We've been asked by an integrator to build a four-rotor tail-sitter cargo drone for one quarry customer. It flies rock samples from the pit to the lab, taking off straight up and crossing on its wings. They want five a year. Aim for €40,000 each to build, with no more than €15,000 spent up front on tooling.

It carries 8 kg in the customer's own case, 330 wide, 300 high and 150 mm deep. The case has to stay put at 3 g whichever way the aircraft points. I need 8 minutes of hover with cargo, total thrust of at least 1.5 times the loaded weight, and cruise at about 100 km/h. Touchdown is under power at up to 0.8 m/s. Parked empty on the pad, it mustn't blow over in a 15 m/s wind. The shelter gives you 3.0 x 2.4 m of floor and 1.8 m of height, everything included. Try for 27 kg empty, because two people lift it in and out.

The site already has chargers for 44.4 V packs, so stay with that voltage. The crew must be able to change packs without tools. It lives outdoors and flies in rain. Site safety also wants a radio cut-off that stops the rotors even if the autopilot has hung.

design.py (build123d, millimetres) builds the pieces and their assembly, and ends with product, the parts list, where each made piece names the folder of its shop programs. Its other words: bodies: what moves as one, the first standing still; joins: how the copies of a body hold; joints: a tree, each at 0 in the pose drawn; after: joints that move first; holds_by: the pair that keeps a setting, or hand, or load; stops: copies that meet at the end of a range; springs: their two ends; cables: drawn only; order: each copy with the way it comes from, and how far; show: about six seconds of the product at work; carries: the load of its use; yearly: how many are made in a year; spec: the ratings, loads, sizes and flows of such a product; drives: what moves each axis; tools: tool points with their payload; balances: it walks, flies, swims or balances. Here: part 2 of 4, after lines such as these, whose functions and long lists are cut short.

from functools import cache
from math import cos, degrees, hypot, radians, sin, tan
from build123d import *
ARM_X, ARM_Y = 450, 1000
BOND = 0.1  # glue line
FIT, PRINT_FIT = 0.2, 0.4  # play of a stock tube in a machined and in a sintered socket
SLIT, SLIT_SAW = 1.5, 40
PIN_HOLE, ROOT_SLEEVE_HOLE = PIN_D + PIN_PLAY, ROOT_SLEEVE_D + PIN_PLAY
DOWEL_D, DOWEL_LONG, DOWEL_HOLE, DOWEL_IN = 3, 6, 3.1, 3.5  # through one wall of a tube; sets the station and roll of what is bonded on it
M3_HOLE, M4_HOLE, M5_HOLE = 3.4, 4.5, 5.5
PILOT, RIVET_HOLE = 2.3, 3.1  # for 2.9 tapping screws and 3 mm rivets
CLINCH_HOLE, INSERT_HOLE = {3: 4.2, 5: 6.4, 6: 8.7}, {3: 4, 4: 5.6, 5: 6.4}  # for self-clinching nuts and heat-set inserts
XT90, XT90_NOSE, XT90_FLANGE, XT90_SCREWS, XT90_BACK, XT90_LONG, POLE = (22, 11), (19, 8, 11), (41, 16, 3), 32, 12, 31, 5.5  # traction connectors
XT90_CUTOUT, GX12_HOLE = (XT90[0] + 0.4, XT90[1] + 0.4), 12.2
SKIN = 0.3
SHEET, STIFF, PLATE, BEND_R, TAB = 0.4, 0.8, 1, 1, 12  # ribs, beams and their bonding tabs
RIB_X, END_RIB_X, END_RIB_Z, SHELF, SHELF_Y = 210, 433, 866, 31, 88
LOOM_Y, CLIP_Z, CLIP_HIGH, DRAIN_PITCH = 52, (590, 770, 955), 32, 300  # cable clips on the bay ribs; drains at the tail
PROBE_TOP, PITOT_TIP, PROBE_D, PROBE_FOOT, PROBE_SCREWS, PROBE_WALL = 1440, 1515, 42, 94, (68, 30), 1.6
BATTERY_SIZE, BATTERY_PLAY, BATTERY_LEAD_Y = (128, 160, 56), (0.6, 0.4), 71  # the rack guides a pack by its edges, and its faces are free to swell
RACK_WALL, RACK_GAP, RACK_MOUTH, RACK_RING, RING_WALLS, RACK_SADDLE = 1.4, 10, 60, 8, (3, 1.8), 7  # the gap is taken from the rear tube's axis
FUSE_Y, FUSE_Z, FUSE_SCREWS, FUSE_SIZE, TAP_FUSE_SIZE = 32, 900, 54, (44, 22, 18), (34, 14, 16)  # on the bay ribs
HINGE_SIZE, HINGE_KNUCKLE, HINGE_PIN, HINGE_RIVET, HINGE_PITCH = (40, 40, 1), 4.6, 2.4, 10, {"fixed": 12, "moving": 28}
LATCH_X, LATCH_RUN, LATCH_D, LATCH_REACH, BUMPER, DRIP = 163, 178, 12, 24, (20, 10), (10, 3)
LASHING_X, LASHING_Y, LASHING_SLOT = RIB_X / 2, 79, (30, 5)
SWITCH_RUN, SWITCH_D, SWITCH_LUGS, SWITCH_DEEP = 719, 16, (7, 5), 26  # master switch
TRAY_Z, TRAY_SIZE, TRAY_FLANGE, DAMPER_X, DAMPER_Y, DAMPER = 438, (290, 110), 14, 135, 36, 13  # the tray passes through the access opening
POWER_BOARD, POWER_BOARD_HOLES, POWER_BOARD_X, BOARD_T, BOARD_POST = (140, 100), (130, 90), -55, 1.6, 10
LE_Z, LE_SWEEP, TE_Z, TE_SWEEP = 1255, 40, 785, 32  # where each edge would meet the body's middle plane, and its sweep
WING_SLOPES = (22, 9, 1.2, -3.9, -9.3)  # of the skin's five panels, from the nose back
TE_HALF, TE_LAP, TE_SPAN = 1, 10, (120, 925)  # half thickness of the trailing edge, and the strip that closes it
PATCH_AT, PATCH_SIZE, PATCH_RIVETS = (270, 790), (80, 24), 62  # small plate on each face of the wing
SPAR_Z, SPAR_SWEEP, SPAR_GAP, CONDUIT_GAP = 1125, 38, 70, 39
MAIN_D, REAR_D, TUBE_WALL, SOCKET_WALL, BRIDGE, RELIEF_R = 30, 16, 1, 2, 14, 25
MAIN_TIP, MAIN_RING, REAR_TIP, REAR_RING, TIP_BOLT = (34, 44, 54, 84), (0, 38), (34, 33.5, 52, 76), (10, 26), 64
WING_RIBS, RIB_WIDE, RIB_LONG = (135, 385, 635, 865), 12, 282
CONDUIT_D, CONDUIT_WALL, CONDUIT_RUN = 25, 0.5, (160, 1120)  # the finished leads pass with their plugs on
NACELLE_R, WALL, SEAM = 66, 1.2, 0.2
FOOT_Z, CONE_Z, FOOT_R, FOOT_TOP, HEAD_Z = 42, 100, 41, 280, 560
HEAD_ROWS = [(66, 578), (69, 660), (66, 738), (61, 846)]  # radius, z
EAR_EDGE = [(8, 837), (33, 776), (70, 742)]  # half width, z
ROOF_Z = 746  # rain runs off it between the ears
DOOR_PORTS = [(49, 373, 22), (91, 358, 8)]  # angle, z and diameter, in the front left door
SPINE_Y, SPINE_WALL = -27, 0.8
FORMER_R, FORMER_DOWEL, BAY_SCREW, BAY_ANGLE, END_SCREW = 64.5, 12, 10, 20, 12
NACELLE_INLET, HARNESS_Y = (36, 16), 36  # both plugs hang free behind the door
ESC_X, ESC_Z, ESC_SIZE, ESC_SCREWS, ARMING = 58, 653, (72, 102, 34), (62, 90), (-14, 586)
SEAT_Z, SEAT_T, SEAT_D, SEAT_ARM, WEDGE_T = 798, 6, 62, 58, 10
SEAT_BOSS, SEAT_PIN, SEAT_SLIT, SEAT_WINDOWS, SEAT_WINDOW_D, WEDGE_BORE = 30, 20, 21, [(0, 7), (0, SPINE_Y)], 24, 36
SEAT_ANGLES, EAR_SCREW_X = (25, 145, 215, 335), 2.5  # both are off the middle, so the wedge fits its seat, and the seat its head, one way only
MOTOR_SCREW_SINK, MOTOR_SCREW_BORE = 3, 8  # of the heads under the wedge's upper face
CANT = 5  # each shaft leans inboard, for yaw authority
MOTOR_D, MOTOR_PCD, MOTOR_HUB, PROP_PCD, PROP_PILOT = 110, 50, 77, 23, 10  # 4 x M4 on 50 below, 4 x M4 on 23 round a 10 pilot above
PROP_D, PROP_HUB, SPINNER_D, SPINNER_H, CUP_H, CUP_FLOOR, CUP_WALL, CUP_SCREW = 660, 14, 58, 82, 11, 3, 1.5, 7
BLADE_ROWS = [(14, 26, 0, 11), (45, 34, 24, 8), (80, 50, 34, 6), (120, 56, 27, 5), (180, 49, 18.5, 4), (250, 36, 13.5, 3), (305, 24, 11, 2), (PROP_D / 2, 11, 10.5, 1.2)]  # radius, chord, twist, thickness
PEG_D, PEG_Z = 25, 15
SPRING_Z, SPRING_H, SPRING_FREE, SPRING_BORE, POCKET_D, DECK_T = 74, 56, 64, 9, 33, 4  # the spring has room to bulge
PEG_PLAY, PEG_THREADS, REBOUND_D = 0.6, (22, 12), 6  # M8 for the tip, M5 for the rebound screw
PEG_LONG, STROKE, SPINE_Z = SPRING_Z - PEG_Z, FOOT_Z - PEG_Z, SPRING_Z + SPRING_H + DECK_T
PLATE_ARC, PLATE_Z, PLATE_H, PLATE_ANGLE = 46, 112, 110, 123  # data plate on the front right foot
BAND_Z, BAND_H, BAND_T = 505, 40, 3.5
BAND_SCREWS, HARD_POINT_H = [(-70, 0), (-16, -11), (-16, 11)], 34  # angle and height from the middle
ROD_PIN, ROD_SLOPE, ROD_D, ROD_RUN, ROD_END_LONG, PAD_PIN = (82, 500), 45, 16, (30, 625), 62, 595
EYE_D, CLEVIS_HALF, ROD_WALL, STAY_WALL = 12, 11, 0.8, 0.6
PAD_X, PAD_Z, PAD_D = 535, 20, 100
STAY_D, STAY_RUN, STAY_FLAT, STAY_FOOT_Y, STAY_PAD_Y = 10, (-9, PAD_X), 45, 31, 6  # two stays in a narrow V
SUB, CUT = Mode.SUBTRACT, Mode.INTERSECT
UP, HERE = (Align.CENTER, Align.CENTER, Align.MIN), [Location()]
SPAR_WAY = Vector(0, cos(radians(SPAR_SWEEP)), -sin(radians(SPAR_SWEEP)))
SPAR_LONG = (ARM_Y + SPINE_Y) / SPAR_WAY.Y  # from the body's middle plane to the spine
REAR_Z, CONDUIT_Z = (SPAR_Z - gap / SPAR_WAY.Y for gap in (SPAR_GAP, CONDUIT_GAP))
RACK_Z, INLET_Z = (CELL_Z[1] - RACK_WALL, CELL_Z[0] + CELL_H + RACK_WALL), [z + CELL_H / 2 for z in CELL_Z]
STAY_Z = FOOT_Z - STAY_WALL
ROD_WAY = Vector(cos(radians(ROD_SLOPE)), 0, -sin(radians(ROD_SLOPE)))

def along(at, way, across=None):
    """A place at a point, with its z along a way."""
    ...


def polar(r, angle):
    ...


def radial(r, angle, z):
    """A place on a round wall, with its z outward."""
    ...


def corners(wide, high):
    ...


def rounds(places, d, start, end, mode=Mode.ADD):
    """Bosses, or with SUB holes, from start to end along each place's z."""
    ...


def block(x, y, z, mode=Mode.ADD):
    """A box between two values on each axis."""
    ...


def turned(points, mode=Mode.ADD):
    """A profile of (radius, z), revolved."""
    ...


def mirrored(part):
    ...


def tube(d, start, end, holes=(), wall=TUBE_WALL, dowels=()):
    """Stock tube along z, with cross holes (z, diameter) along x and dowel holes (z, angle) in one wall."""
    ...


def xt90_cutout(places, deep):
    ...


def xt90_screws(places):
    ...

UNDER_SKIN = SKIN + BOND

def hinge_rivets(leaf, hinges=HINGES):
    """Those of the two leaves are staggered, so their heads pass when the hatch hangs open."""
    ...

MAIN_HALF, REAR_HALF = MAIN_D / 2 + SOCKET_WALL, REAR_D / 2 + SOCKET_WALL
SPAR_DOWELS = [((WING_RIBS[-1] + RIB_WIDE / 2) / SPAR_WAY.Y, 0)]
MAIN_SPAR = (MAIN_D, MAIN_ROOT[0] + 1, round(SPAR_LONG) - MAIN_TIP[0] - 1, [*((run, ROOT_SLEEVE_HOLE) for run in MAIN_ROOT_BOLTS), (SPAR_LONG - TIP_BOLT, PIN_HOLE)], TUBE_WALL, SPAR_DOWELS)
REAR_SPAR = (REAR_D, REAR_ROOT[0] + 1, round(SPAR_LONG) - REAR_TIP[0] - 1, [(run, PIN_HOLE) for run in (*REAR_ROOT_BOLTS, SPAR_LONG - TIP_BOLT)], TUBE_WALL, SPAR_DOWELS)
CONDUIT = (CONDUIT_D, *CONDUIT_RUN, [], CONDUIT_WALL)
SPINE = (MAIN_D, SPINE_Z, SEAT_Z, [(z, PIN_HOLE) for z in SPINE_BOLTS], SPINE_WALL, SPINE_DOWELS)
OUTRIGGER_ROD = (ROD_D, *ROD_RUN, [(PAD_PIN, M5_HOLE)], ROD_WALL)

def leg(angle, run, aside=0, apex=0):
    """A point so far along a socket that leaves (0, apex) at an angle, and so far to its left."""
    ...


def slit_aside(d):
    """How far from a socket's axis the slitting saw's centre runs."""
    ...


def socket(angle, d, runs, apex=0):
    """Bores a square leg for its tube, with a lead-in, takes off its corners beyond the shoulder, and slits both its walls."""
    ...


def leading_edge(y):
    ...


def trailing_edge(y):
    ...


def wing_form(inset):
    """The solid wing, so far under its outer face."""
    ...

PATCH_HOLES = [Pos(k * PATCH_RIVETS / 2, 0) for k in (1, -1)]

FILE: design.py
def make_wing_plate():
    with BuildPart() as plate:
        with BuildSketch():
            RectangleRounded(*PATCH_SIZE, 5)
        extrude(amount=SKIN)
        rounds(PATCH_HOLES, RIVET_HOLE, 0, SKIN, SUB)
    return plate.part


def edge_strip_section():
    slope = tan(radians(-WING_SLOPES[-1])) / cos(radians(TE_SWEEP))
    thin = TE_HALF - UNDER_SKIN * hypot(1, slope)
    return [(-thin, 0), (thin, 0), (thin + slope * TE_LAP, TE_LAP), (-thin - slope * TE_LAP, TE_LAP)]


def make_edge_strip():
    """Closes the trailing edge, and gives each edge of the skin a bond face of its full width."""
    first, last = (round(y / cos(radians(TE_SWEEP))) for y in TE_SPAN)
    with BuildPart() as strip:
        with BuildSketch(Plane.XY.offset(first)):
            Polygon(*edge_strip_section(), align=None)
        extrude(amount=last - first)
    return strip.part


def wing_rib(y, first, last, dowels=()):
    """A flanged rib between two depths behind the leading edge, with collars for spars and conduit"""
    top, bottom = leading_edge(y) - first, max(leading_edge(y) - last, trailing_edge(y) + (TE_LAP + BOND) / cos(radians(TE_SWEEP)))
    bores = [(along((0, 0, z), SPAR_WAY, (1, 0, 0)), d + PRINT_FIT) for z, d in ((SPAR_Z, MAIN_D), (REAR_Z, REAR_D), (CONDUIT_Z, CONDUIT_D))]
    pins = [axis * radial(0, angle, run) for axis, _ in bores[:2] for run, angle in dowels]
    with BuildPart() as pocket:
        add(wing_form(UNDER_SKIN + WALL))
        block((-40, 40), (y + WALL, y + RIB_WIDE + 1), (bottom + WALL, top - WALL), CUT)
        for axis, d in bores:
            rounds([axis], d + 2 * WALL, 0, SPAR_LONG, SUB)
        with Locations(*[axis for axis, _ in bores[:2]]):  # bridges pass the spars' push and pull to the skin
            Box(80, 3, SPAR_LONG, align=UP, mode=SUB)
        for pin in pins:
            rounds([pin], DOWEL_D + 4, 0, 40, SUB)
    with BuildPart() as rib:
        add(wing_form(UNDER_SKIN))
        block((-40, 40), (y, y + RIB_WIDE), (bottom, top), CUT)
        add(pocket.part, mode=SUB)
        for axis, d in bores:
            rounds([axis], d, 0, SPAR_LONG, SUB)
        for pin in pins:
            rounds([pin], DOWEL_HOLE, 0, 40, SUB)
        rounds([along((0, y, leading_edge(y) - 34), (0, 1, 0))], 18, -1, 2, SUB)
    return rib.part


def make_root_rib():
    return wing_rib(WING_RIBS[0], -2, RIB_LONG)


def make_root_tail_rib():
    return wing_rib(WING_RIBS[0], RIB_LONG + BOND, 2 * RIB_LONG)


def make_inner_rib():
    return wing_rib(WING_RIBS[1], -2, RIB_LONG)


def make_inner_tail_rib():
    return wing_rib(WING_RIBS[1], RIB_LONG + BOND, 2 * RIB_LONG)


def make_outer_rib():
    return wing_rib(WING_RIBS[2], -2, RIB_LONG)


def make_outer_tail_rib():
    return wing_rib(WING_RIBS[2], RIB_LONG + BOND, 2 * RIB_LONG)


def make_tip_rib():
    return wing_rib(WING_RIBS[3], -2, RIB_LONG, SPAR_DOWELS)


def make_main_spar():
    return tube(*MAIN_SPAR)


def make_rear_spar():
    return tube(*REAR_SPAR)


def make_conduit():
    return tube(*CONDUIT)


def tip_outline(d, runs, ring):
    half, back = d / 2 + SOCKET_WALL, -MAIN_D / 2 - SOCKET_WALL
    meets = lambda v, aside: ((v - aside / SPAR_WAY.Y) / tan(radians(SPAR_SWEEP)), v)
    with BuildSketch() as outline:
        Polygon((back, ring[0]), meets(ring[0], -half), leg(SPAR_SWEEP, runs[-1], -half), leg(SPAR_SWEEP, runs[-1], half), meets(ring[1], half), (back, ring[1]), align=None)
        fillet(outline.vertices().sort_by_distance(meets(ring[1], half))[0], 10)
    return outline.sketch


def tip_bolts(ring):
    return [(0, sum(ring) / 2), leg(SPAR_SWEEP, TIP_BOLT)]


def tip_fitting(d, runs, ring):
    """A ring, bonded and pinned on the spine, which runs along y, with a slit socket for a spar"""
    with BuildPart() as fitting:
        extrude(tip_outline(d, runs, ring), amount=MAIN_D / 2 + SOCKET_WALL, both=True)
        socket(SPAR_SWEEP, d, runs)
        spine = along((0, ring[0], 0), (0, 1, 0))
        rounds([spine], MAIN_D + FIT, 0, ring[1] - ring[0] + 1, SUB)
        with Locations(spine):
            Cone((MAIN_D + FIT) / 2 + 0.5, (MAIN_D + FIT) / 2, 0.5, align=UP, mode=SUB)
        rounds(tip_bolts(ring), PIN_HOLE, -MAIN_D, MAIN_D, SUB)
    return fitting.part


def make_main_tip_fitting():
    return tip_fitting(MAIN_D, MAIN_TIP, MAIN_RING)


def make_rear_tip_fitting():
    return tip_fitting(REAR_D, REAR_TIP, REAR_RING)


# ======== Nacelles
DOOR_ANGLES, SHELL_ANGLES, END_ANGLES = (BAY_ANGLE, 180 - BAY_ANGLE), (-BAY_ANGLE, 180 + BAY_ANGLE), (45, 135, 225, 315)
BAY_SCREW_Z = (FOOT_TOP + BAY_SCREW, HEAD_Z - BAY_SCREW)
HARD_POINT_R = NACELLE_R - WALL - 0.1
ON_SPINE = [Pos(0, SPINE_Y)]
ESC_FACE = along((ESC_X, 0, ESC_Z), (1, 0, 0), (0, 1, 0))
ARMING_FACE = along((ESC_X, *ARMING), (1, 0, 0), (0, 1, 0))
SEAT_SCREWS = [polar(MOTOR_PCD / 2, angle) for angle in SEAT_ANGLES]
EAR_SCREWS = [along((EAR_SCREW_X, side * SEAT_ARM, SEAT_T / 2), (0, side, 0)) for side in (1, -1)]
FORMER_INLETS = {side: Pos(side * NACELLE_INLET[0], NACELLE_INLET[1], 2) * Rot(0, 0, 90) for side in (1, -1)}
MOTOR_SCREWS = [polar(MOTOR_PCD / 2, 90 * k) for k in range(4)]
PROP_SCREWS = [polar(PROP_PCD / 2, 45 + 90 * k) for k in range(4)]
WEDGE_TOP = Pos(0, 0, WEDGE_T) * Rot(0, -CANT, 0)


def make_spine():
    return tube(*SPINE)


def make_former():
    """Closes the nacelle's bay, which lies toward +z, at either end; the shells meet on its rim"""
    inlets, harness = FORMER_INLETS.values(), [(0, HARNESS_Y)]
    with BuildPart() as former:
        turned([(0, 0), (FORMER_R - WALL, 0), (FORMER_R - WALL, -5), (FORMER_R - 0.4, -5), (FORMER_R, -4), (FORMER_R, 5), (FORMER_R - WALL, 5), (FORMER_R - WALL, 1.4), (0, 1.4)])
        rounds(ON_SPINE, MAIN_D + 4, -20, 2)
        for x in (-14, 14):
            block((x - WALL / 2, x + WALL / 2), (SPINE_Y, FORMER_R - 2), (-5, 0))
        for angles, z, hole in ((DOOR_ANGLES, BAY_SCREW, INSERT_HOLE[3]), (SHELL_ANGLES, BAY_SCREW, PILOT), (END_ANGLES, -END_SCREW, PILOT)):
            for angle in angles:
                with BuildSketch(Plane.YZ.rotated((0, 0, angle)).offset(FORMER_R - 0.1)):
                    SlotCenterPoint((0, z / 2), (0, z), 8)
                extrude(amount=-8)
            rounds([radial(FORMER_R, angle, z) for angle in angles], hole, -9, 1, SUB)
        with BuildSketch(*inlets):  # the inlet goes in on the inboard side; cooling air passes the spare openings
            RectangleRounded(*XT90_FLANGE[:2], 5)
        extrude(amount=-2)
        rounds(xt90_screws(inlets), 7, -8, 0)
        rounds(xt90_screws(inlets), PILOT, -8, 0, SUB)
        xt90_cutout(inlets, 8)
        rounds(harness, 20, 0, 2)
        rounds(harness, GX12_HOLE, 0, 2, SUB)
        rounds([(-35, -25), (35, -25), (0, 8)], 24, 0, 2, SUB)
        rounds(ON_SPINE, MAIN_D + PRINT_FIT, -20, 2, SUB)
        rounds([ON_SPINE[0] * radial(0, 90, -FORMER_DOWEL)], DOWEL_HOLE, 0, MAIN_D, SUB)
    return former.part


def band_screws(hand, r, z=BAND_Z):
    return [radial(r, angle if hand > 0 else 180 - angle, z + up) for angle, up in BAND_SCREWS]


def make_hard_point():
    """Leads the outrigger's load past the shell into the spine; turned over, it serves the other hand"""
    r, half, (back, front) = HARD_POINT_R, HARD_POINT_H / 2, (BAND_SCREWS[0][0], -3)
    with BuildPart() as piece:
        with BuildSketch(Plane.XZ.rotated((0, 0, back - 6))), Locations((r, 0)):
            Rectangle(2, HARD_POINT_H, align=(Align.MAX, Align.CENTER))
        revolve(axis=Axis.Z, revolution_arc=16 - back)
        with BuildSketch():
            for angle, thick in ((back, 2), (front, 3)):
                end = Vector(polar(r - 1.7, angle))
                SlotCenterPoint((end + (0, SPINE_Y)) / 2, end, thick)
        extrude(amount=half, both=True)
        with BuildSketch():
            Polygon((0, SPINE_Y), *[polar(r - 0.5, back + (front - back) * k / 4) for k in range(5)], align=None)
        extrude(amount=0.75, both=True)
        rounds(ON_SPINE, MAIN_D + 4.5, -half, half)
        rounds(band_screws(1, r, 0), 11.5, -10, -0.5)
        rounds(band_screws(1, r, 0), INSERT_HOLE[4], -10, 1, SUB)
        rounds(ON_SPINE, MAIN_D + PRINT_FIT, -half, half, SUB)
        rounds([ON_SPINE[0] * radial(0, 90, 0)], DOWEL_HOLE, 0, MAIN_D, SUB)
    return piece.part


def half_shell(side, angles):
    """Half of the tube between foot and head."""
    turned([(NACELLE_R - WALL, FOOT_TOP + SEAM), (NACELLE_R, FOOT_TOP + SEAM), (NACELLE_R, HEAD_Z - SEAM), (NACELLE_R - WALL, HEAD_Z - SEAM)])
    block((-70, 70), (side * SEAM, side * 70), (0, SEAT_Z), CUT)
    rounds([radial(NACELLE_R, angle, z) for angle in angles for z in BAY_SCREW_Z], M3_HOLE, -3, 1, SUB)


def make_nacelle_door():
    """Opened to plug the wing's two leads."""
    with BuildPart() as door:
        for z in (FOOT_TOP + 115, HEAD_Z - 85):  # stiffening beads
            turned([(NACELLE_R - 3.5, z), (NACELLE_R - 1, z), (NACELLE_R - 1, z + WALL), (NACELLE_R - 3.5, z + WALL)])
        half_shell(1, DOOR_ANGLES)
    return door.part


def make_vented_door():
    with BuildPart() as door:
        add(make_nacelle_door())
        for angle, z, d in DOOR_PORTS:
            rounds([radial(NACELLE_R, angle, z)], d, -5, 1, SUB)
    return door.part


def make_right_shell():
    """The half toward the wing, with the bay's air inlet."""
    with BuildPart() as shell:
        half_shell(-1, SHELL_ANGLES)
        rounds(band_screws(1, NACELLE_R), 5, -3, 1, SUB)
        with BuildSketch(along((0, -ARM_Y, SPAR_Z), SPAR_WAY, (-1, 0, 0))):  # one opening for spars and conduit, inside the wing
            main, rear, lead = MAIN_D / 2 + 2.5, REAR_D / 2 + 2.5, CONDUIT_D / 2 + 1
            half = [(main, main), (20, lead - CONDUIT_GAP), (20, -lead - CONDUIT_GAP), (rear, -SPAR_GAP - rear)]
            Polygon(*half[::-1], *[(-x, y) for x, y in half], align=None)
        extrude(amount=SPAR_LONG + SPAR_GAP, mode=SUB)
        with BuildSketch(Plane.YZ.rotated((0, 0, -BAY_ANGLE))) as duct:
            Polygon((-16, 322), (15, 322), (15, 425), align=None)
            fillet(duct.vertices(), 2.5)
        extrude(amount=NACELLE_R + 1, mode=SUB)
    return shell.part


def make_left_shell():
    return mirrored(make_right_shell())


def head_form(inset):
    rows = [(r - inset, z) for r, z in HEAD_ROWS]
    with BuildPart() as form:
        with BuildSketch(Plane.XZ):
            with BuildLine():
                ThreePointArc(*rows[:3])
                Polyline(rows[2], rows[3], (0, rows[3][1]), (0, HEAD_Z + SEAM - inset), (rows[0][0], HEAD_Z + SEAM - inset), rows[0])
            make_face()
        revolve(axis=Axis.Z)
        block((ESC_X - 1.5 * inset, 80), (-60, 60), (HEAD_Z + 14 - inset, ESC_Z + 55 + inset), SUB)  # flat for the controller
    return form.part


def nacelle_head(hand):
    """A closed roof, sealed round the spine, keeps the rain from the connectors below it."""
    screws = [ESC_FACE * Pos(x, y) for x, y in corners(*ESC_SCREWS)] + xt90_screws([ARMING_FACE])
    spine, ears = [(0, hand * SPINE_Y)], [Pos(0, 0, SEAT_Z) * ear for ear in EAR_SCREWS]
    with BuildPart() as room:
        add(head_form(WALL))
        for side in (1, -1):  # the ears are solid behind the motor seat
            block((-40, 40), (side * (SEAT_ARM + 0.1), side * 70), (SEAT_Z - 20, 900), SUB)
        block((-70, 70), (-70, 70), (ROOF_Z - WALL, ROOF_Z), SUB)
        rounds(spine, MAIN_D + 4, ROOF_Z, ROOF_Z + 10, SUB)
    with BuildPart() as head:
        add(head_form(0))
        with BuildSketch(Plane.XY.offset(ESC_Z + 55)), Locations((52, 0)):  # guard round the motor leads
            RectangleRounded(84, ESC_SIZE[0], 14)
            RectangleRounded(79, ESC_SIZE[0] - 5, 11.5, mode=SUB)
        extrude(amount=16)
        add(room.part, mode=SUB)
        with BuildSketch(Plane.XZ):
            (tip_x, tip_z), _, (base_x, base_z) = EAR_EDGE
            with BuildLine():
                ThreePointArc(*EAR_EDGE)
                Polyline((base_x, base_z), (base_x, 900), (0, 900), (0, tip_z + tip_x))
                RadiusArc((0, tip_z + tip_x), (tip_x, tip_z), tip_x)
            make_face()
            mirror(about=Plane.YZ)
        extrude(amount=80, both=True, mode=SUB)
        rounds(spine, MAIN_D + PRINT_FIT, ROOF_Z - WALL, SEAT_Z, SUB)
        rounds(screws, 7, -8, -1)
        rounds(screws, PILOT, -8, 1, SUB)
        xt90_cutout([ARMING_FACE], 10)
        with BuildSketch(ESC_FACE * Pos(0, -20)):  # for the controller's leads and capacitors
            RectangleRounded(50, 44, 5)
        extrude(amount=-5, mode=SUB)
        rounds([radial(NACELLE_R, angle, HEAD_Z + END_SCREW) for angle in END_ANGLES], M3_HOLE, -3, 1, SUB)
        rounds(ears, M3_HOLE, 0, 12, SUB)
        rounds(ears, 7, 3, 12, SUB)
    return head.part


def make_right_head():
    return nacelle_head(1)


def make_left_head():
    return nacelle_head(-1)


def seat_outline():
    with BuildSketch() as outline:
        Circle(SEAT_D / 2)
        Rectangle(12, 2 * SEAT_ARM)
        with Locations((0, SPINE_Y)):
            Circle(MAIN_D / 2 + 4)
        fillet([v for v in outline.vertices() if abs(v.Y) < SEAT_ARM - 1 and 5 < abs(v.X) < SEAT_D / 2 - 1 and abs(v.Y - SPINE_Y) > 0.1], 10)
    return outline.sketch


def make_right_seat():
    """Its slit boss clamps the spine."""
    with BuildPart() as seat:
        extrude(seat_outline(), amount=SEAT_T, dir=(0, 0, 1))
        with BuildSketch(), Locations((0, SPINE_Y)):
            RegularPolygon(MAIN_HALF, 8, major_radius=False, rotation=22.5)
        extrude(amount=-SEAT_BOSS)
        rounds(ON_SPINE, MAIN_D + FIT, -SEAT_BOSS, 0, SUB)
        chamfer(seat.edges().filter_by(GeomType.CIRCLE).sort_by(Axis.Z)[0], 0.5)
        for side in (1, -1):
            with BuildSketch(Plane.YZ):
                SlotCenterPoint(*((SPINE_Y + side * slit_aside(MAIN_D), -depth) for depth in (SEAT_BOSS, SEAT_SLIT)), SLIT_SAW)
            extrude(amount=SLIT / 2, both=True, mode=SUB)
        rounds(SEAT_SCREWS, M4_HOLE, 0, SEAT_T, SUB)
        rounds(SEAT_WINDOWS, SEAT_WINDOW_D, 0, SEAT_T, SUB)
        rounds([along((0, SPINE_Y, -SEAT_PIN), (1, 0, 0))], PIN_HOLE, -MAIN_D, MAIN_D, SUB)
        rounds(EAR_SCREWS, 3, -8, 0, SUB)
        rounds(EAR_SCREWS, 2.5, -10, 0, SUB)
    return seat.part


def make_left_seat():
    return mirrored(make_right_seat())


def make_motor_wedge():
    """Sets the shaft's cant; it is exchanged to change it"""
    with BuildPart() as wedge:
        Cylinder(SEAT_D / 2, 2 * WEDGE_T, align=UP)
        split(bisect_by=Plane(WEDGE_TOP), keep=Keep.BOTTOM)
        rounds(HERE, WEDGE_BORE, 0, 2 * WEDGE_T, SUB)
        rounds(SEAT_SCREWS, 4, 0, 2 * WEDGE_T, SUB)
        heads = [WEDGE_TOP * Pos(x, y, -MOTOR_SCREW_SINK) for x, y in MOTOR_SCREWS]
        rounds(heads, M4_HOLE, 0, WEDGE_T, SUB)
        rounds(heads, MOTOR_SCREW_BORE, -2 * WEDGE_T, 0, SUB)
    return wedge.part


def make_hub_cup():
    """One lies under the propeller; the other clamps it and carries the spinner."""
    r = SPINNER_D / 2
    with BuildPart() as cup:
        turned([(PROP_PILOT / 2, 0), (r - 0.4, 0), (r, 0.4), (r, CUP_H), (r - CUP_WALL, CUP_H), (r - CUP_WALL, CUP_FLOOR), (PROP_PILOT / 2, CUP_FLOOR)])
        rounds(PROP_SCREWS, M4_HOLE, 0, CUP_FLOOR, SUB)
        rounds([along((0, 0, CUP_SCREW), (0, 1, 0))], 3.2, -r, r, SUB)
    return cup.part


def make_spinner():
    r, spigot = SPINNER_D / 2, SPINNER_D / 2 - CUP_WALL - 0.1
    screws = [radial(spigot, angle, CUP_SCREW - CUP_H) for angle in (90, 270)]
    with BuildPart() as spinner:
        with BuildSketch(Plane.XZ):
            with BuildLine():
                for inset, start in ((0, 0), (1.5, 3)):
                    Bezier((r - inset, start), (r - inset, 0.45 * SPINNER_H), (0.42 * r - inset, SPINNER_H - inset), (0, SPINNER_H - inset))
                Polyline((r, 0), (spigot, 0), (spigot, -7), (spigot - 0.5, -7.5), (spigot - 2, -7.5), (spigot - 2, 0), (r - 1.5, 3))
                Line((0, SPINNER_H), (0, SPINNER_H - 1.5))
            make_face()
        revolve(axis=Axis.Z)
        rounds(screws, 6.5, -8, -1)
        rounds(screws, PILOT, -8, 1, SUB)
    return spinner.part


def foot_profile(inset):
    return [(0, FOOT_Z + 2 * inset), (FOOT_R - inset, FOOT_Z + 2 * inset), (NACELLE_R - inset, CONE_Z + inset), (NACELLE_R - inset, FOOT_TOP - SEAM + inset), (0, FOOT_TOP - SEAM + inset)]


def foot_form(inset):
    with BuildPart() as form:
        turned(foot_profile(inset))
        rims = form.edges().filter_by(GeomType.CIRCLE).sort_by(Axis.Z)
        fillet(rims[1], 60 - inset)
    return form.part


def make_foot():
    """The peg slides in its floor; over that, the spring stands in a wider pocket, under the deck that carries the spine."""
    deck, guide = SPRING_Z + SPRING_H, SPRING_Z - 2
    stay = [(0, side * STAY_FOOT_Y) for side in (1, -1)]
    with BuildPart() as room:
        add(foot_form(WALL))
        rounds(HERE, PEG_D + 5, FOOT_Z, guide, SUB)
        rounds(HERE, POCKET_D + 3.6, guide - 3, SPINE_Z, SUB)
        rounds(ON_SPINE, MAIN_D + 4.4, deck, SPINE_Z + 45, SUB)
        rounds(stay, 14, FOOT_Z, FOOT_Z + 12, SUB)
        block((-NACELLE_R, NACELLE_R), (-WALL / 2, WALL / 2), (FOOT_Z, guide), SUB)  # webs from the guide to the wall; the high one stands under the spine
        block((-WALL / 2, WALL / 2), (0, NACELLE_R), (FOOT_Z, guide), SUB)
        block((-0.8, 0.8), (-NACELLE_R, 0), (FOOT_Z, SPINE_Z), SUB)
        with Locations((0, 0, FOOT_TOP - END_SCREW - 2)), PolarLocations(NACELLE_R, len(END_ANGLES), END_ANGLES[0]), GridLocations(0, 11, 1, 2):  # keys beside the former's lugs take the stays' twist
            Box(8.4, 2.5, 16, mode=SUB)
    with BuildPart() as foot:
        add(foot_form(0))
        add(room.part, mode=SUB)
        rounds(HERE, PEG_D + PEG_PLAY, FOOT_Z, guide, SUB)
        rounds(HERE, POCKET_D, guide, deck, SUB)
        rounds(HERE, REBOUND_D + PEG_PLAY, deck, SPINE_Z, SUB)
        rounds(ON_SPINE, MAIN_D + PRINT_FIT, SPINE_Z, FOOT_TOP, SUB)
        with Locations((0, SPINE_Y, SPINE_Z + 44)):
            Cone(MAIN_D / 2, MAIN_D / 2 + 1, 1, align=UP, mode=SUB)
        rounds(stay, INSERT_HOLE[5], FOOT_Z, FOOT_Z + 10, SUB)
        rounds([(6, SPINE_Y - 2)], 5, deck, SPINE_Z, SUB)  # drains the spine
        rounds([polar(31, 45 + 90 * k) for k in range(4)], 10, FOOT_Z, FOOT_Z + 4, SUB)  # air outlets and drains
        rounds([radial(NACELLE_R, angle, FOOT_TOP - END_SCREW) for angle in END_ANGLES], M3_HOLE, -3, 1, SUB)
    return foot.part


def make_foot_peg():
    tip, screw = PEG_THREADS
    with BuildPart() as peg:
        Cylinder(PEG_D / 2, PEG_LONG, align=UP)
        chamfer(peg.edges().filter_by(GeomType.CIRCLE), 1)
        rounds(HERE, 4.2, 0, PEG_LONG, SUB)
        rounds(HERE, 6.8, 0, tip + 4, SUB)
        rounds(HERE, 8, 0, tip, SUB)
        rounds(HERE, 5, PEG_LONG - screw, PEG_LONG, SUB)
    return peg.part


def make_data_plate():
    r = NACELLE_R + BOND
    with BuildPart() as plate:
        with BuildSketch(Plane.XZ), Locations((r, 0)):
            Rectangle(SKIN, PLATE_H, align=Align.MIN)
        revolve(axis=Axis.Z, revolution_arc=PLATE_ARC)
        block((r, r + SKIN), (-2, 0), (0, PLATE_H))  # the rolls leave the leading end flat
    return plate.part


# ======== Outriggers
ROD_AXIS = along((ROD_PIN[0], 0, ROD_PIN[1]), ROD_WAY, (0, 1, 0))
STAY_AXES = [along((0, side * STAY_FOOT_Y, STAY_Z), (PAD_X, side * (STAY_PAD_Y - STAY_FOOT_Y), 0), (side * (STAY_FOOT_Y - STAY_PAD_Y), PAD_X, 0)) for side in (1, -1)]
ROD_END = [(EYE_D / 2 - 1.5, -8), (EYE_D / 2, -6.5), (EYE_D / 2, 18), (ROD_D / 2 + 2, 27), (ROD_D / 2 + 2, ROD_END_LONG)]  # radius, z


def make_right_bracket():
    r = NACELLE_R + 0.05
    with BuildPart() as bracket:
        with BuildSketch(Plane.XZ.rotated((0, 0, -80))), Locations((r, BAND_Z)):
            Rectangle(BAND_T, BAND_H, align=(Align.MIN, Align.CENTER))
        revolve(axis=Axis.Z, revolution_arc=79)
        with BuildSketch(Plane.XZ) as cheek:
            x, z = ROD_PIN
            Polygon((r + 0.4, BAND_Z - BAND_H / 2), (x + 9, z - 10), (x + 9, z + 8), (r + 0.4, BAND_Z + BAND_H / 2 + 4), align=None)
            fillet(cheek.vertices().group_by(Axis.X)[-1], 8)
        extrude(amount=CLEVIS_HALF, both=True)
        block((r + BAND_T + 0.5, x + 10), (-(EYE_D + PRINT_FIT) / 2, (EYE_D + PRINT_FIT) / 2), (0, HEAD_Z), SUB)
        rounds([along((x, 0, z), (0, 1, 0))], M5_HOLE, -20, 20, SUB)
        rounds(band_screws(1, r), M4_HOLE, -1, 5, SUB)
    return bracket.part


def make_left_bracket():
    return mirrored(make_right_bracket())


def make_rod_end():
    with BuildPart() as end:
        turned([(0, ROD_END[0][1]), *ROD_END, (0, ROD_END_LONG)])
        rounds(HERE, ROD_D + FIT, ROD_RUN[0] - 1, ROD_END_LONG, SUB)
        chamfer(end.edges().filter_by(GeomType.CIRCLE).group_by(Axis.Z)[-1].sort_by(SortBy.RADIUS)[0], 0.5)
        rounds([along((0, 0, 0), (1, 0, 0))], 5.2, -EYE_D, EYE_D, SUB)
    return end.part


def make_outrigger_rod():
    return tube(*OUTRIGGER_ROD)


def make_stay():
    """A tube whose inner end is pressed flat for one bolt under the foot."""
    start, end = STAY_RUN
    flat, full = start + STAY_FLAT, start + STAY_FLAT + 1.2 * STAY_D
    wide = radians(90) * (STAY_D - STAY_WALL) + STAY_WALL
    with BuildPart() as stay:
        with BuildSketch(Plane.XY.offset(flat)) as pressed:
            SlotOverall(wide, 2 * STAY_WALL)
        with BuildSketch(Plane.XY.offset(full)):
            SlotOverall(STAY_D + 0.1, STAY_D + 0.05)
        loft()
        extrude(pressed.sketch, amount=-STAY_FLAT)
        add(tube(STAY_D, full, end, wall=STAY_WALL))
        rounds([along((0, 0, 0), (0, 1, 0))], M5_HOLE, -5, 5, SUB)
    return stay.part


def make_outrigger_pad():
    r = PAD_D / 2
    pin = [ROD_AXIS * Pos(0, 0, PAD_PIN) * Rot(0, 90, 0)]
    with BuildPart() as pad:
        with BuildSketch(Plane.XZ.shift_origin((PAD_X, 0, PAD_Z))):
            with BuildLine():
                TangentArc((0, 0), (r, 11), tangent=(1, 0))
                Polyline((r, 11), (r, 14), (r - 2, 14), (37, 8.8), (26, 5.8), (17, 5), (12, 27), (0, 30), (0, 0))
            make_face()
        revolve(axis=Axis((PAD_X, 0, 0), (0, 0, 1)))
        rounds([ROD_AXIS], 2 * CLEVIS_HALF - 0.6, PAD_PIN - 22, ROD_RUN[1] + 20)
        rounds(STAY_AXES, STAY_D + 5, PAD_X - 45, PAD_X + 4)
        rounds(pin, 12, -CLEVIS_HALF, CLEVIS_HALF)
        rounds(pin, M5_HOLE, -CLEVIS_HALF, CLEVIS_HALF, SUB)
        rounds([ROD_AXIS], ROD_D + PRINT_FIT, 0, ROD_RUN[1], SUB)
        rounds(STAY_AXES, STAY_D + PRINT_FIT, PAD_X - PAD_D, PAD_X + 0.5, SUB)
    return pad.part


# ======== Bought units
def make_motor_stator():
    with BuildPart() as stator:
        turned([(14, 0), (35, 0), (35, 7), (17, 9), (17, 26), (28, 26), (28, 32), (17, 32), (17, 46), (14, 46), (14, 38), (12, 38), (12, 12), (14, 12)])
        with BuildSketch(Plane.XY.offset(15)):
            Circle(32)
            with PolarLocations(39, 24):
                Rectangle(18, 4)
            with PolarLocations(48, 24):
                Rectangle(2, 10)
            Circle(27, mode=SUB)
        extrude(amount=25)
        rounds(MOTOR_SCREWS, 4, 0, 9, SUB)
    return stator.part


def make_motor_winding():
    with BuildPart() as winding:
        for k in range(24):
            with BuildSketch(Plane.YZ.rotated((0, 0, 15 * k)).offset(33)), Locations((0, 27.5)):
                RectangleRounded(8, 32, 3)
                Rectangle(4, 25, mode=SUB)
        extrude(amount=13.5)
    return winding.part


def make_motor_bearing():
    with BuildPart() as bearing:  # 6001-2RS
        turned([(6.02, 0), (8.5, 0), (8.5, 0.5), (12, 0.5), (12, 0), (14, 0), (14, 8), (12, 8), (12, 7.5), (8.5, 7.5), (8.5, 8), (6.02, 8)])
    return bearing.part

def make_motor_rotor():
    r, pilot = MOTOR_D / 2, PROP_PILOT / 2 - 0.02
    with BuildPart() as rotor:
        turned([(0, 2), (8, 2), (8, 3.9), (6, 3.9), (6, 46.1), (8, 46.1), (8, 51), (r - 5, 46), (r - 5, 10), (r, 10), (r, 47), (r - 4, 51), (20, 56), (17, 60), (17, MOTOR_HUB),
                (pilot, MOTOR_HUB), (pilot, MOTOR_HUB + 20), (pilot - 1, MOTOR_HUB + 21), (0, MOTOR_HUB + 21)])
        rounds([polar(36, 45 * k) for k in range(8)], 20, 44, 60, SUB)
        rounds(PROP_SCREWS, 4, MOTOR_HUB - 14, MOTOR_HUB, SUB)
    return rotor.part


def make_anticlockwise_propeller():
    with BuildPart() as blade:
        for r, chord, twist, thick in BLADE_ROWS:
            with BuildSketch(Plane.YZ.offset(r).location * Pos(0, PROP_HUB / 2) * Rot(0, 0, twist)):
                with BuildLine():
                    foil = Spline([(chord * u, thick * v) for u, v in ((-0.55, 0.06), (-0.2, 0.4), (0.15, 0.52), (0.38, 0.32), (0.45, 0), (0.38, -0.28), (0.15, -0.46), (-0.2, -0.34), (-0.55, -0.06))])
                    Line(foil @ 1, foil @ 0)
                make_face()
        loft()
    with BuildPart() as propeller:
        Cylinder(23, PROP_HUB, align=UP)
        with PolarLocations(0, 2):
            add(blade.part)
        rounds(HERE, PROP_PILOT, 0, PROP_HUB, SUB)
        rounds(PROP_SCREWS, 4.2, 0, PROP_HUB, SUB)
    return propeller.part


def make_clockwise_propeller():
    return mirrored(make_anticlockwise_propeller())


def make_speed_controller():
    wide, long, high = ESC_SIZE
    with BuildPart() as controller:
        with BuildSketch():
            RectangleRounded(wide, long, 5)
        extrude(amount=19)
        with GridLocations(6, 0, 11, 1):
            Box(2, long - 6, high, align=UP)
        with Locations(*[(x * 1.05, y * 1.03, 3) for x, y in corners(*ESC_SCREWS)]):
            Box(13, 13, high, align=UP, mode=SUB)
        rounds(corners(*ESC_SCREWS), M3_HOLE, 0, 3, SUB)
        rounds([(-10, -10), (10, -10)], 18, -25, 0)  # input capacitors, for the long lead through the wing
    return controller.part


def case(wide, long, high, r=2):
    """A boxed unit with rounded edges."""
    with BuildPart() as unit:
        with BuildSketch():
            RectangleRounded(wide, long, r)
        extrude(amount=high)
        chamfer(unit.edges().group_by(Axis.Z)[-1], min(r / 2, 2))
    return unit.part


def make_battery():
    """It slides along y; its leads and its pull loop are at the corner toward +x and +y."""
    wide, long, high = BATTERY_SIZE
    with BuildPart() as pack:
        Box(wide, long, high)
        chamfer(pack.edges(), 2)
        with BuildSketch(), Locations((wide / 2 - 28, long / 2)):
            RectangleRounded(36, 28, 10)
            RectangleRounded(34, 26, 9, mode=SUB)
        extrude(amount=8, both=True)
    return pack.part


def make_battery_strap():
    """Round a rack and the ends of its two packs."""
    front, back = -BATTERY_SIZE[1] / 2 - RACK_WALL, BATTERY_SIZE[1] / 2
    with BuildPart() as strap:
        with BuildSketch(Plane.YZ) as inside:
            Polygon((front, RACK_Z[0]), (back, RACK_Z[0]), (back, RACK_Z[1]), (front, RACK_Z[1]), align=None)
            loop = inside.face()
            offset(amount=1)
            add(loop, mode=SUB)
        extrude(amount=12.5, both=True)
    return strap.part


def make_cargo_strap():
    y, under = LASHING_Y - LASHING_SLOT[1] / 2 + 0.1, -STIFF - REAR_D
    with BuildPart() as strap:
        with BuildSketch(Plane.YZ) as inside:
            Polygon((y, 0), (-y, 0), (-y, -2), (-8, under), (8, under), (y, -2), align=None)
            loop = inside.face()
            offset(amount=1)
            add(loop, mode=SUB)
        extrude(amount=12.5, both=True)
        block((-16, 16), (5, 45), (1, 13))  # cam buckle
    return strap.part


def xt90(female, panel):
    """One half of an XT90 pair. A panel half has its flange on z = 0; a cable half stands as plugged into that. The side that is live when unplugged is always the female, and the male's pins lie in a shroud."""
    (wide, thick, deep), face = XT90_NOSE, XT90_FLANGE[2]
    with BuildPart() as half:
        with BuildSketch(Plane.XY.offset(-XT90_BACK if panel else face + deep)):  # the body, with its boot over the solder cups
            RectangleRounded(*XT90, 3)
        extrude(amount=XT90_BACK if panel else XT90_LONG - deep)
        if panel:
            with BuildSketch():
                RectangleRounded(*XT90_FLANGE[:2], 5)
            extrude(amount=face)
            rounds(xt90_screws(HERE), 3.2, 0, face, SUB)
        with BuildSketch(Plane.XY.offset(face)):
            if female:
                RectangleRounded(wide, thick, 1.5)
            else:
                RectangleRounded(*XT90, 3)
                RectangleRounded(wide + 0.2, thick + 0.2, 1.6, mode=SUB)
        extrude(amount=deep)
        rounds([(-POLE, 0), (POLE, 0)], 4.5, face + (not female and not panel), face + deep - (not female and panel), SUB if female else Mode.ADD)
    return half.part


def make_fuse_holder():
    long, wide, high = FUSE_SIZE
    with BuildPart() as holder:
        add(case(FUSE_SCREWS + 10, wide, 3, 1))
        add(case(long, wide, high))
        rounds([(k * FUSE_SCREWS / 2, 0) for k in (1, -1)], M3_HOLE, 0, 3, SUB)
    return holder.part


def hinge_leaf(leaf):
    """Lies open on z = 0, with its pin along x; the fixed leaf lies toward +y and carries the pin."""
    (long, wide, thick), r, side = HINGE_SIZE, HINGE_KNUCKLE / 2, 1 if leaf == "fixed" else -1
    pin = [along((0, 0, r), (1, 0, 0))]
    knuckles = [(-long / 2, -long / 6), (long / 6, long / 2)] if side > 0 else [(0.1 - long / 6, long / 6 - 0.1)]
    with BuildPart() as piece:
        block((-long / 2, long / 2), (side * (r + 0.2), side * wide / 2), (0, thick))
        for ends in knuckles:
            block(ends, (0, side * wide / 4), (0, thick))
            rounds(pin, HINGE_KNUCKLE, *ends)
        rounds(pin, HINGE_PIN + 0.06 * (side < 0), -long / 2, long / 2, Mode.ADD if side > 0 else SUB)
        rounds(hinge_rivets(leaf, HERE), RIVET_HOLE, 0, thick, SUB)
    return piece.part


LATCH_DEEP = 6


def make_latch_housing():
    r = LATCH_D / 2
    return revolved([(3.05, -LATCH_DEEP), (r, -LATCH_DEEP), (r, 0), (r + 2, 0), (r + 2, 1), (r + 1, 2), (3.05, 2)])


def make_latch_wing():
    with BuildPart() as wing:
        turned([(0, -LATCH_DEEP - 0.1), (3, -LATCH_DEEP - 0.1), (3, 2.05), (6, 2.05), (6, 4), (0, 4)])
        with BuildSketch(Plane.XZ), Locations((0, 8.5)):
            RectangleRounded(28, 10, 3)
        extrude(amount=1.5, both=True)
    return wing.part


def make_latch_tongue():
    """Cranked past the nut, it catches behind the hatch's frame; in one piece with its screw"""
    hub, tip, thick = -LATCH_DEEP - 0.1, -UNDER_SKIN - STIFF - 0.2, 1.5
    with BuildPart() as tongue:
        with BuildSketch(Plane.XZ):
            Polygon((-5, hub), (-5, hub - thick), (11.5, hub - thick), (14, tip - thick), (LATCH_REACH, tip - thick), (LATCH_REACH, tip - 0.8), (LATCH_REACH - 2, tip), (13, tip), (10.5, hub), align=None)
        extrude(amount=5, both=True)
        with BuildSketch(), Locations((LATCH_REACH / 2 - 2.5, 0)):
            SlotOverall(LATCH_REACH + 5, 10)
        extrude(amount=2 * hub, mode=CUT)
        rounds(HERE, 6, hub - thick - 2, hub - thick)
    return tongue.part


def make_hatch_bumper():
    d, high = BUMPER
    with BuildPart() as bumper:
        Cone(d / 2, 0.4 * d, high, align=UP)
        fillet(bumper.edges().group_by(Axis.Z)[-1], 3)
    return bumper.part


def make_distribution_board():
    with BuildPart() as blank:
        with BuildSketch():
            RectangleRounded(*POWER_BOARD, 3)
        extrude(amount=BOARD_T)
        rounds(corners(*POWER_BOARD_HOLES), 3.2, 0, BOARD_T, SUB)
    return blank.part


def revolved(points):
    with BuildPart() as piece:
        turned(points)
    return piece.part


CIRCULAR_GX_RING = 5  # pins on the circle
CIRCULAR_GX_MID = 1  # pins in the middle, 0 or 1
CIRCULAR_GX_PC = 5.4  # pins' circle
CIRCULAR_GX_PIND = 0.9  # pin diameter
CIRCULAR_GX_THREAD = 12  # thread, pitch 1 mm
CIRCULAR_GX_FRONT = 9.5  # from the panel's back to the front end
CIRCULAR_GX_FLANGE = 15  # flange diameter
CIRCULAR_GX_FT = 2  # flange thickness
CIRCULAR_GX_REAR = 12  # diameter behind the flange
CIRCULAR_GX_BACK = 6.5  # from the panel's back to the insert's end
CIRCULAR_GX_CUP = 3.5  # length of the solder cups
CIRCULAR_GX_L = 19.5  # length overall
CIRCULAR_GX_INSIDE = 9.6  # bore for the plug
CIRCULAR_GX_NUT = 14  # nut across flats
CIRCULAR_GX_NUTT = 2  # nut thickness


def make_circular_gx_shell():
    with BuildPart() as shell:
        with BuildSketch(Plane.XY.offset(-CIRCULAR_GX_BACK)):
            Circle(CIRCULAR_GX_REAR / 2)
        extrude(amount=CIRCULAR_GX_BACK)
        with BuildSketch(Plane.XY.offset(-CIRCULAR_GX_FT)):
            Circle(CIRCULAR_GX_FLANGE / 2)
        extrude(amount=CIRCULAR_GX_FT)
        with BuildSketch():
            Circle(CIRCULAR_GX_THREAD / 2)
        extrude(amount=CIRCULAR_GX_FRONT)
        chamfer(shell.faces().sort_by(Axis.Z)[-1].edges(), 0.4)
        Cylinder(CIRCULAR_GX_INSIDE / 2, 3 * CIRCULAR_GX_L, mode=Mode.SUBTRACT)
        with Locations((0, CIRCULAR_GX_INSIDE / 2, 0)):  # the slot for the plug's key
            Box(2.2, 1.2, CIRCULAR_GX_FRONT + 1, align=(Align.CENTER, Align.CENTER, Align.MIN), mode=Mode.SUBTRACT)
    return shell.part


def make_circular_gx_insert():
    with BuildPart() as insert:
        with Locations((0, 0, -CIRCULAR_GX_BACK)):
            Cylinder(CIRCULAR_GX_INSIDE / 2 - 0.03, CIRCULAR_GX_BACK + 1, align=(Align.CENTER, Align.CENTER, Align.MIN))
        with PolarLocations(CIRCULAR_GX_PC / 2, CIRCULAR_GX_RING, start_angle=90 + 180 / CIRCULAR_GX_RING):
            Cylinder(CIRCULAR_GX_PIND / 2 + 0.03, 3 * CIRCULAR_GX_L, mode=Mode.SUBTRACT)
        if CIRCULAR_GX_MID:
            Cylinder(CIRCULAR_GX_PIND / 2 + 0.03, 3 * CIRCULAR_GX_L, mode=Mode.SUBTRACT)
    return insert.part


def make_circular_gx_pins():
    with BuildPart() as pins:
        with BuildSketch(Plane.XY.offset(-CIRCULAR_GX_BACK - CIRCULAR_GX_CUP)) as ends:
            with PolarLocations(CIRCULAR_GX_PC / 2, CIRCULAR_GX_RING, start_angle=90 + 180 / CIRCULAR_GX_RING):
                Circle(CIRCULAR_GX_PIND / 2)
            if CIRCULAR_GX_MID:
                Circle(CIRCULAR_GX_PIND / 2)
        extrude(amount=CIRCULAR_GX_L - 2)
        chamfer(pins.faces().group_by(Axis.Z)[-1].edges(), 0.2 * CIRCULAR_GX_PIND)
        with BuildSketch(Plane.XY.offset(-CIRCULAR_GX_BACK - CIRCULAR_GX_CUP)):  # hollow ends for the solder
            with PolarLocations(CIRCULAR_GX_PC / 2, CIRCULAR_GX_RING, start_angle=90 + 180 / CIRCULAR_GX_RING):
                Circle(0.32 * CIRCULAR_GX_PIND)
            if CIRCULAR_GX_MID:
                Circle(0.32 * CIRCULAR_GX_PIND)
        extrude(amount=CIRCULAR_GX_CUP - 0.5, mode=Mode.SUBTRACT)
    return pins.part


def make_circular_gx_nut():
    with BuildPart() as nut:
        with BuildSketch(Plane.XY.offset(2)):
            RegularPolygon(CIRCULAR_GX_NUT / 2, 6, major_radius=False)
            Circle(CIRCULAR_GX_THREAD / 2 + 0.04, mode=Mode.SUBTRACT)
        extrude(amount=CIRCULAR_GX_NUTT)
    return nut.part


CIRCULAR_GX_PLUG_RING = 5  # contacts on the circle
CIRCULAR_GX_PLUG_MID = 1  # contacts in the middle, 0 or 1
CIRCULAR_GX_PLUG_PC = 5.4  # contacts' circle
CIRCULAR_GX_PLUG_PIND = 0.9  # pin diameter of the socket
CIRCULAR_GX_PLUG_THREAD = 12  # ring thread, pitch 1 mm
CIRCULAR_GX_PLUG_RINGD = 15  # ring diameter
CIRCULAR_GX_PLUG_RINGZ = 3.5  # from the front end to the ring
CIRCULAR_GX_PLUG_STOP = 8.5  # from the front end to the socket's end, plugged in
CIRCULAR_GX_PLUG_SLEEVE = 9.3  # diameter that enters the socket
CIRCULAR_GX_PLUG_BODY = 13  # body diameter
CIRCULAR_GX_PLUG_L = 34  # length without cable
CIRCULAR_GX_PLUG_CABLE = 5  # thickest cable


def make_circular_gx_plug_body():
    back = CIRCULAR_GX_PLUG_STOP + 3.7
    with BuildPart() as body:
        Cylinder(CIRCULAR_GX_PLUG_SLEEVE / 2, back, align=(Align.CENTER, Align.CENTER, Align.MIN))
        with Locations((0, 0, CIRCULAR_GX_PLUG_STOP + 0.2)):  # keeps the ring on
            Cylinder(CIRCULAR_GX_PLUG_SLEEVE / 2 + 0.7, 1.3, align=(Align.CENTER, Align.CENTER, Align.MIN))
        with Locations((0, CIRCULAR_GX_PLUG_SLEEVE / 2 - 0.2, 0)):  # the key
            Box(1.8, 0.9, CIRCULAR_GX_PLUG_STOP, align=(Align.CENTER, Align.CENTER, Align.MIN))
        with BuildSketch(Plane.XZ):
            Polygon((0, back), (CIRCULAR_GX_PLUG_BODY / 2, back), (CIRCULAR_GX_PLUG_BODY / 2, CIRCULAR_GX_PLUG_L - 11), (CIRCULAR_GX_PLUG_CABLE / 2 + 2, CIRCULAR_GX_PLUG_L - 8), (CIRCULAR_GX_PLUG_CABLE / 2 + 2, CIRCULAR_GX_PLUG_L), (0, CIRCULAR_GX_PLUG_L), align=None)
        revolve(axis=Axis.Z)
        with Locations((0, 0, CIRCULAR_GX_PLUG_L - 3.5)):  # the cable clamp: two ears, drawn together by two screws
            Box(CIRCULAR_GX_PLUG_BODY, 5, 5)
            Box(CIRCULAR_GX_PLUG_BODY + 1, 1.2, 8, mode=Mode.SUBTRACT)
        with Locations(*[Location((s * (CIRCULAR_GX_PLUG_BODY / 2 - 1.6), -2.5, CIRCULAR_GX_PLUG_L - 3.5), (90, 0, 0)) for s in (-1, 1)]):
            Cylinder(1.5, 1.2, align=(Align.CENTER, Align.CENTER, Align.MIN))
        with Locations(*[(s * (CIRCULAR_GX_PLUG_BODY / 2 - 1.6), -3.7, CIRCULAR_GX_PLUG_L - 3.5) for s in (-1, 1)]):
            Box(3, 1.2, 0.6, mode=Mode.SUBTRACT)
        Cylinder(CIRCULAR_GX_PLUG_CABLE / 2, 3 * CIRCULAR_GX_PLUG_L, mode=Mode.SUBTRACT)
        Cylinder(CIRCULAR_GX_PLUG_SLEEVE / 2 - 0.7, back, align=(Align.CENTER, Align.CENTER, Align.MIN), mode=Mode.SUBTRACT)
    return body.part


def make_circular_gx_plug_ring():
    with BuildPart() as ring:
        with BuildSketch(Plane.XY.offset(CIRCULAR_GX_PLUG_RINGZ)):
            Circle(CIRCULAR_GX_PLUG_RINGD / 2)
            with PolarLocations(CIRCULAR_GX_PLUG_RINGD / 2, 30):  # the grip
                Rectangle(0.7, 0.8, mode=Mode.SUBTRACT)
        extrude(amount=CIRCULAR_GX_PLUG_STOP + 3.6 - CIRCULAR_GX_PLUG_RINGZ)
        Cylinder(CIRCULAR_GX_PLUG_THREAD / 2 + 0.04, CIRCULAR_GX_PLUG_STOP + 1.6, align=(Align.CENTER, Align.CENTER, Align.MIN), mode=Mode.SUBTRACT)
        Cylinder(CIRCULAR_GX_PLUG_SLEEVE / 2 + 0.1, 3 * CIRCULAR_GX_PLUG_L, mode=Mode.SUBTRACT)
    return ring.part


def make_circular_gx_plug_insert():
    with BuildPart() as insert:
        with BuildSketch(Plane.XY.offset(0.4)):
            Circle(CIRCULAR_GX_PLUG_SLEEVE / 2 - 0.73)
            with PolarLocations(CIRCULAR_GX_PLUG_PC / 2, CIRCULAR_GX_PLUG_RING, start_angle=90 + 180 / CIRCULAR_GX_PLUG_RING):
                Circle(CIRCULAR_GX_PLUG_PIND / 2 + 0.38, mode=Mode.SUBTRACT)
            if CIRCULAR_GX_PLUG_MID:
                Circle(CIRCULAR_GX_PLUG_PIND / 2 + 0.38, mode=Mode.SUBTRACT)
        extrude(amount=CIRCULAR_GX_PLUG_STOP + 2)
    return insert.part


def make_circular_gx_plug_contacts():
    with BuildPart() as contacts:
        for size, mode, depth in ((CIRCULAR_GX_PLUG_PIND / 2 + 0.35, Mode.ADD, CIRCULAR_GX_PLUG_STOP + 2), (CIRCULAR_GX_PLUG_PIND / 2 + 0.03, Mode.SUBTRACT, CIRCULAR_GX_PLUG_STOP)):
            with BuildSketch(Plane.XY.offset(0.6)):
                with PolarLocations(CIRCULAR_GX_PLUG_PC / 2, CIRCULAR_GX_PLUG_RING, start_angle=90 + 180 / CIRCULAR_GX_PLUG_RING):
                    Circle(size)
                if CIRCULAR_GX_PLUG_MID:
                    Circle(size)
            extrude(amount=depth, mode=mode)
    return contacts.part


RUBBER_FOOT_STUD_D = 30  # diameter at the product
RUBBER_FOOT_STUD_D2 = 25.2  # diameter at the floor
RUBBER_FOOT_STUD_H = PEG_Z  # height of the foot, without the stud
RUBBER_FOOT_STUD_STUD = 8  # stud thread: M
RUBBER_FOOT_STUD_L = 20  # stud length
RUBBER_FOOT_STUD_PLATE = 2  # plate thickness


def make_rubber_foot_stud_stud():
    with BuildPart() as stud:
        with Locations((0, 0, RUBBER_FOOT_STUD_L / 2)):
            Cylinder(RUBBER_FOOT_STUD_STUD / 2, RUBBER_FOOT_STUD_L)
        chamfer(stud.edges().group_by(Axis.Z)[-1], RUBBER_FOOT_STUD_STUD * 0.1)
        with Locations((0, 0, -RUBBER_FOOT_STUD_PLATE / 2)):
            Cylinder(RUBBER_FOOT_STUD_D / 2 - 1, RUBBER_FOOT_STUD_PLATE)
    return stud.part


def make_rubber_foot_stud_foot():
    with BuildPart() as foot:
        with Locations((0, 0, -RUBBER_FOOT_STUD_H / 2)):
            Cone(RUBBER_FOOT_STUD_D2 / 2, RUBBER_FOOT_STUD_D / 2, RUBBER_FOOT_STUD_H)
        fillet(foot.edges().group_by(Axis.Z)[0], 0.06 * RUBBER_FOOT_STUD_D)
        with Locations((0, 0, -RUBBER_FOOT_STUD_PLATE / 2)):
            Cylinder(RUBBER_FOOT_STUD_D / 2 - 1, RUBBER_FOOT_STUD_PLATE, mode=Mode.SUBTRACT)  # rubber reaches round the plate's edge
    return foot.part


def grommet(hole, panel):
    r = hole / 2
    with BuildPart() as bush:
        turned([(r - 1, -6), (r - 0.3, -6), (r + 0.4, 0), (r, 0), (r, panel), (r + 2.5, panel), (r + 2, panel + 1.5), (r - 0.5, panel + 1.5), (r - 1, panel + 1)])
        with Locations((0, 0, -6)), PolarLocations(0, 3):
            Box(2 * hole, 1, 6 + panel, align=UP, mode=SUB)
    return bush.part


def make_cable_clip():
    eye = [along((0, 0, CLIP_HIGH), (0, 1, 0))]
    with BuildPart() as clip:
        Box(19, 19, 1.5, align=UP)
        rounds(HERE, 5, 0, CLIP_HIGH)
        rounds(eye, 17, -3, 3)
        rounds(eye, 14, -3, 3, SUB)
    return clip.part


def make_master_switch():
    """In one piece with its flush button"""
    r, back = SWITCH_D / 2, 5 - SWITCH_DEEP
    with BuildPart() as switch:
        turned([(0, back), (r, back), (r, 0), (r + 1, 0), (r + 1, 0.5), (r, 1.5), (r - 1.5, 1.5), (r - 1.5, 0.5), (r - 1.7, 0.5), (r - 1.7, 1.5), (0, 1.5)])
        for x, y in corners(*SWITCH_LUGS):
            block((x - 0.25, x + 0.25), (y - 1, y + 1), (-SWITCH_DEEP, back))
    return switch.part


def make_foot_spring():
    """Cellular polyurethane, squeezed from SPRING_FREE: 100 N as it stands, about 450 N at the end of the stroke"""
    return sleeve(SPRING_BORE, PEG_D, 0, SPRING_H)


def make_rebound_screw():
    """ISO 7379 shoulder screw: it keeps the peg in the foot and the spring squeezed"""
    r, long = REBOUND_D / 2, SPRING_H + DECK_T
    with BuildPart() as piece:
        turned([(0, -9.5), (2, -9.5), (2.5, -9), (2.5, -2.4), (1.9, -2.4), (1.9, 0), (r, 0), (r, long), (5, long), (5, long + 4.1), (4.6, long + 4.5), (0, long + 4.5)])
        with BuildSketch(Plane.XY.offset(long + 4.5)):
            RegularPolygon(1.5, 6, major_radius=False)
        extrude(amount=-2.4, mode=SUB)
    return piece.part


def make_tray_damper():
    return revolved([(0, -6), (1.5, -6), (1.5, 0), (6.5, 0), (6.5, DAMPER), (1.5, DAMPER), (1.5, DAMPER + 6), (0, DAMPER + 6)])


def dome(d, high):
    with BuildPart() as piece:
        Cylinder(d / 2, high, align=UP)
        fillet(piece.edges().sort_by(Axis.Z)[-1], 0.7 * high)
    return piece.part


def whip(down, out=0):
    """Elbow antenna on an SMA bulkhead; z is outboard and y down."""
    with BuildPart() as antenna:
        turned([(0, -9), (3.175, -9), (3.175, 0), (7, 0), (7, 16), (5, 18), (0, 18)])
        rounds([along((0, 0, 11), (0, 1, 0))], 9, 0, down)
        if out:
            rounds([Pos(0, down - 10, 11)], 5, 0, out)
    return antenna.part


def make_pitot_tube():
    return revolved([(0, PROBE_TOP - 45), (3, PROBE_TOP - 45), (3, PITOT_TIP - 5), (1.2, PITOT_TIP), (0.8, PITOT_TIP), (0.8, PITOT_TIP - 20), (0, PITOT_TIP - 20)])


# ======== Standard parts
def screw(d, long, head, key):
    """A screw from the profile of its head, with a hexagon socket."""
    with BuildPart() as piece:
        turned([(0, -long), (0.38 * d, -long), (d / 2, 0.12 * d - long), *head, (0, head[-1][1])])
        with BuildSketch(Plane.XY.offset(head[-1][1])):
            RegularPolygon(key / 2, 6, major_radius=False)
        extrude(amount=-0.4 * d, mode=SUB)
    return piece.part


def button_screw(d, long):
    r, key = {3: (2.85, 2), 4: (3.8, 2.5), 5: (4.75, 3), 6: (5.25, 4)}[d]
    return screw(d, long, [(d / 2, 0), (r, 0), (r, 0.08 * d), (0.85 * r, 0.3 * d), (0.5 * r, 0.55 * d)], key)


def cap_screw(long):
    return screw(4, long, [(2, 0), (3.5, 0), (3.5, 3.6), (3.15, 4)], 3)


def tapping_screw(long):
    with BuildPart() as piece:
        turned([(0, -long), (0.3, -long), (1.45, 2.3 - long), (1.45, 0), (2.75, 0), (2.75, 1.4), (1.8, 2.4), (0, 2.4)])
        with Locations((0, 0, 2.4)), PolarLocations(0, 2, angular_range=180):
            Box(3, 0.7, 2.6, mode=SUB)
    return piece.part


def nut(d, flats, high, collar_high=0):
    with BuildPart() as piece:
        with BuildSketch():
            RegularPolygon(flats / 2, 6, major_radius=False)
        extrude(amount=high)
        if collar_high:
            rounds(HERE, 0.9 * flats, high, high + collar_high)
        Hole(d / 2)
    return piece.part


def clinch_nut(d):
    r, high = {3: (3.15, 1.5), 5: (4.35, 2), 6: (5.5, 4)}[d]
    return revolved([(d / 2, -0.9), (CLINCH_HOLE[d] / 2, -0.9), (CLINCH_HOLE[d] / 2, 0), (r, 0), (r, high), (d / 2, high)])


def sleeve(bore, d, start, end):
    return revolved([(bore / 2, start), (d / 2, start), (d / 2, end), (bore / 2, end)])


def rivet(grip):
    head = [(1.5, 0), (2.6, 0), (2.2, 1), (1.2, 1.6), (0, 1.8)]
    return revolved([(r, -grip - z) for r, z in head[::-1]] + head)


def dowel():
    r = DOWEL_D / 2
    return revolved([(0, 0), (r - 0.3, 0), (r, 0.3), (r, DOWEL_LONG - 0.3), (r - 0.3, DOWEL_LONG), (0, DOWEL_LONG)])


# ======== Places
def each(frames, *places):
    """Every place in every frame, frame by frame."""
    return [frame * place for frame in frames for place in places]


def handed(frames, places):
    """The same for places that depend on which way is outboard in an arm's frame."""
    return [frame * place for frame, hand in zip(frames, HANDS) for place in places(hand)]


def across(hand, half, y, z):
    return along((hand * half, y, z), (hand, 0, 0))


def on_spar(apex, run):
    return run * SPAR_WAY.Y, apex + run * SPAR_WAY.Z


def in_bay(side, y, z):
    """A place on a bay rib's inner face, with its x up."""
    return along((side * RIB_X, y, z), (-side, 0, 0), (0, 0, 1))


def behind_bay(points):
    """Places on the outer faces of both bay ribs, with their y up."""
    return [along((side * (RIB_X + SHEET), y, z), (side, 0, 0), (0, side, 0)) for side in (1, -1) for y, z in points]


def dowels(tubes, cut):
    return each(tubes, *(radial(cut[0] / 2 - DOWEL_IN, angle, z) for z, angle in cut[-1]))


def flange_screws(places):
    return each(xt90_screws(places), Pos(0, 0, XT90_FLANGE[2]))


def under(places, depth):
    return each(places, Pos(0, 0, -depth) * FLIP)


CORNERS = {"front left": (-1, -1), "front right": (1, -1), "rear right": (1, 1), "rear left": (-1, 1)}
BLADE_ANGLES = (56, 30, -18, 20)
HANDS = [x * y for x, y in CORNERS.values()]  # +1 turns clockwise
SIDE_OF = [int(x < 0) for x, _ in CORNERS.values()]  # 0 is the body's right side
FLIP = Rot(180, 0, 0)
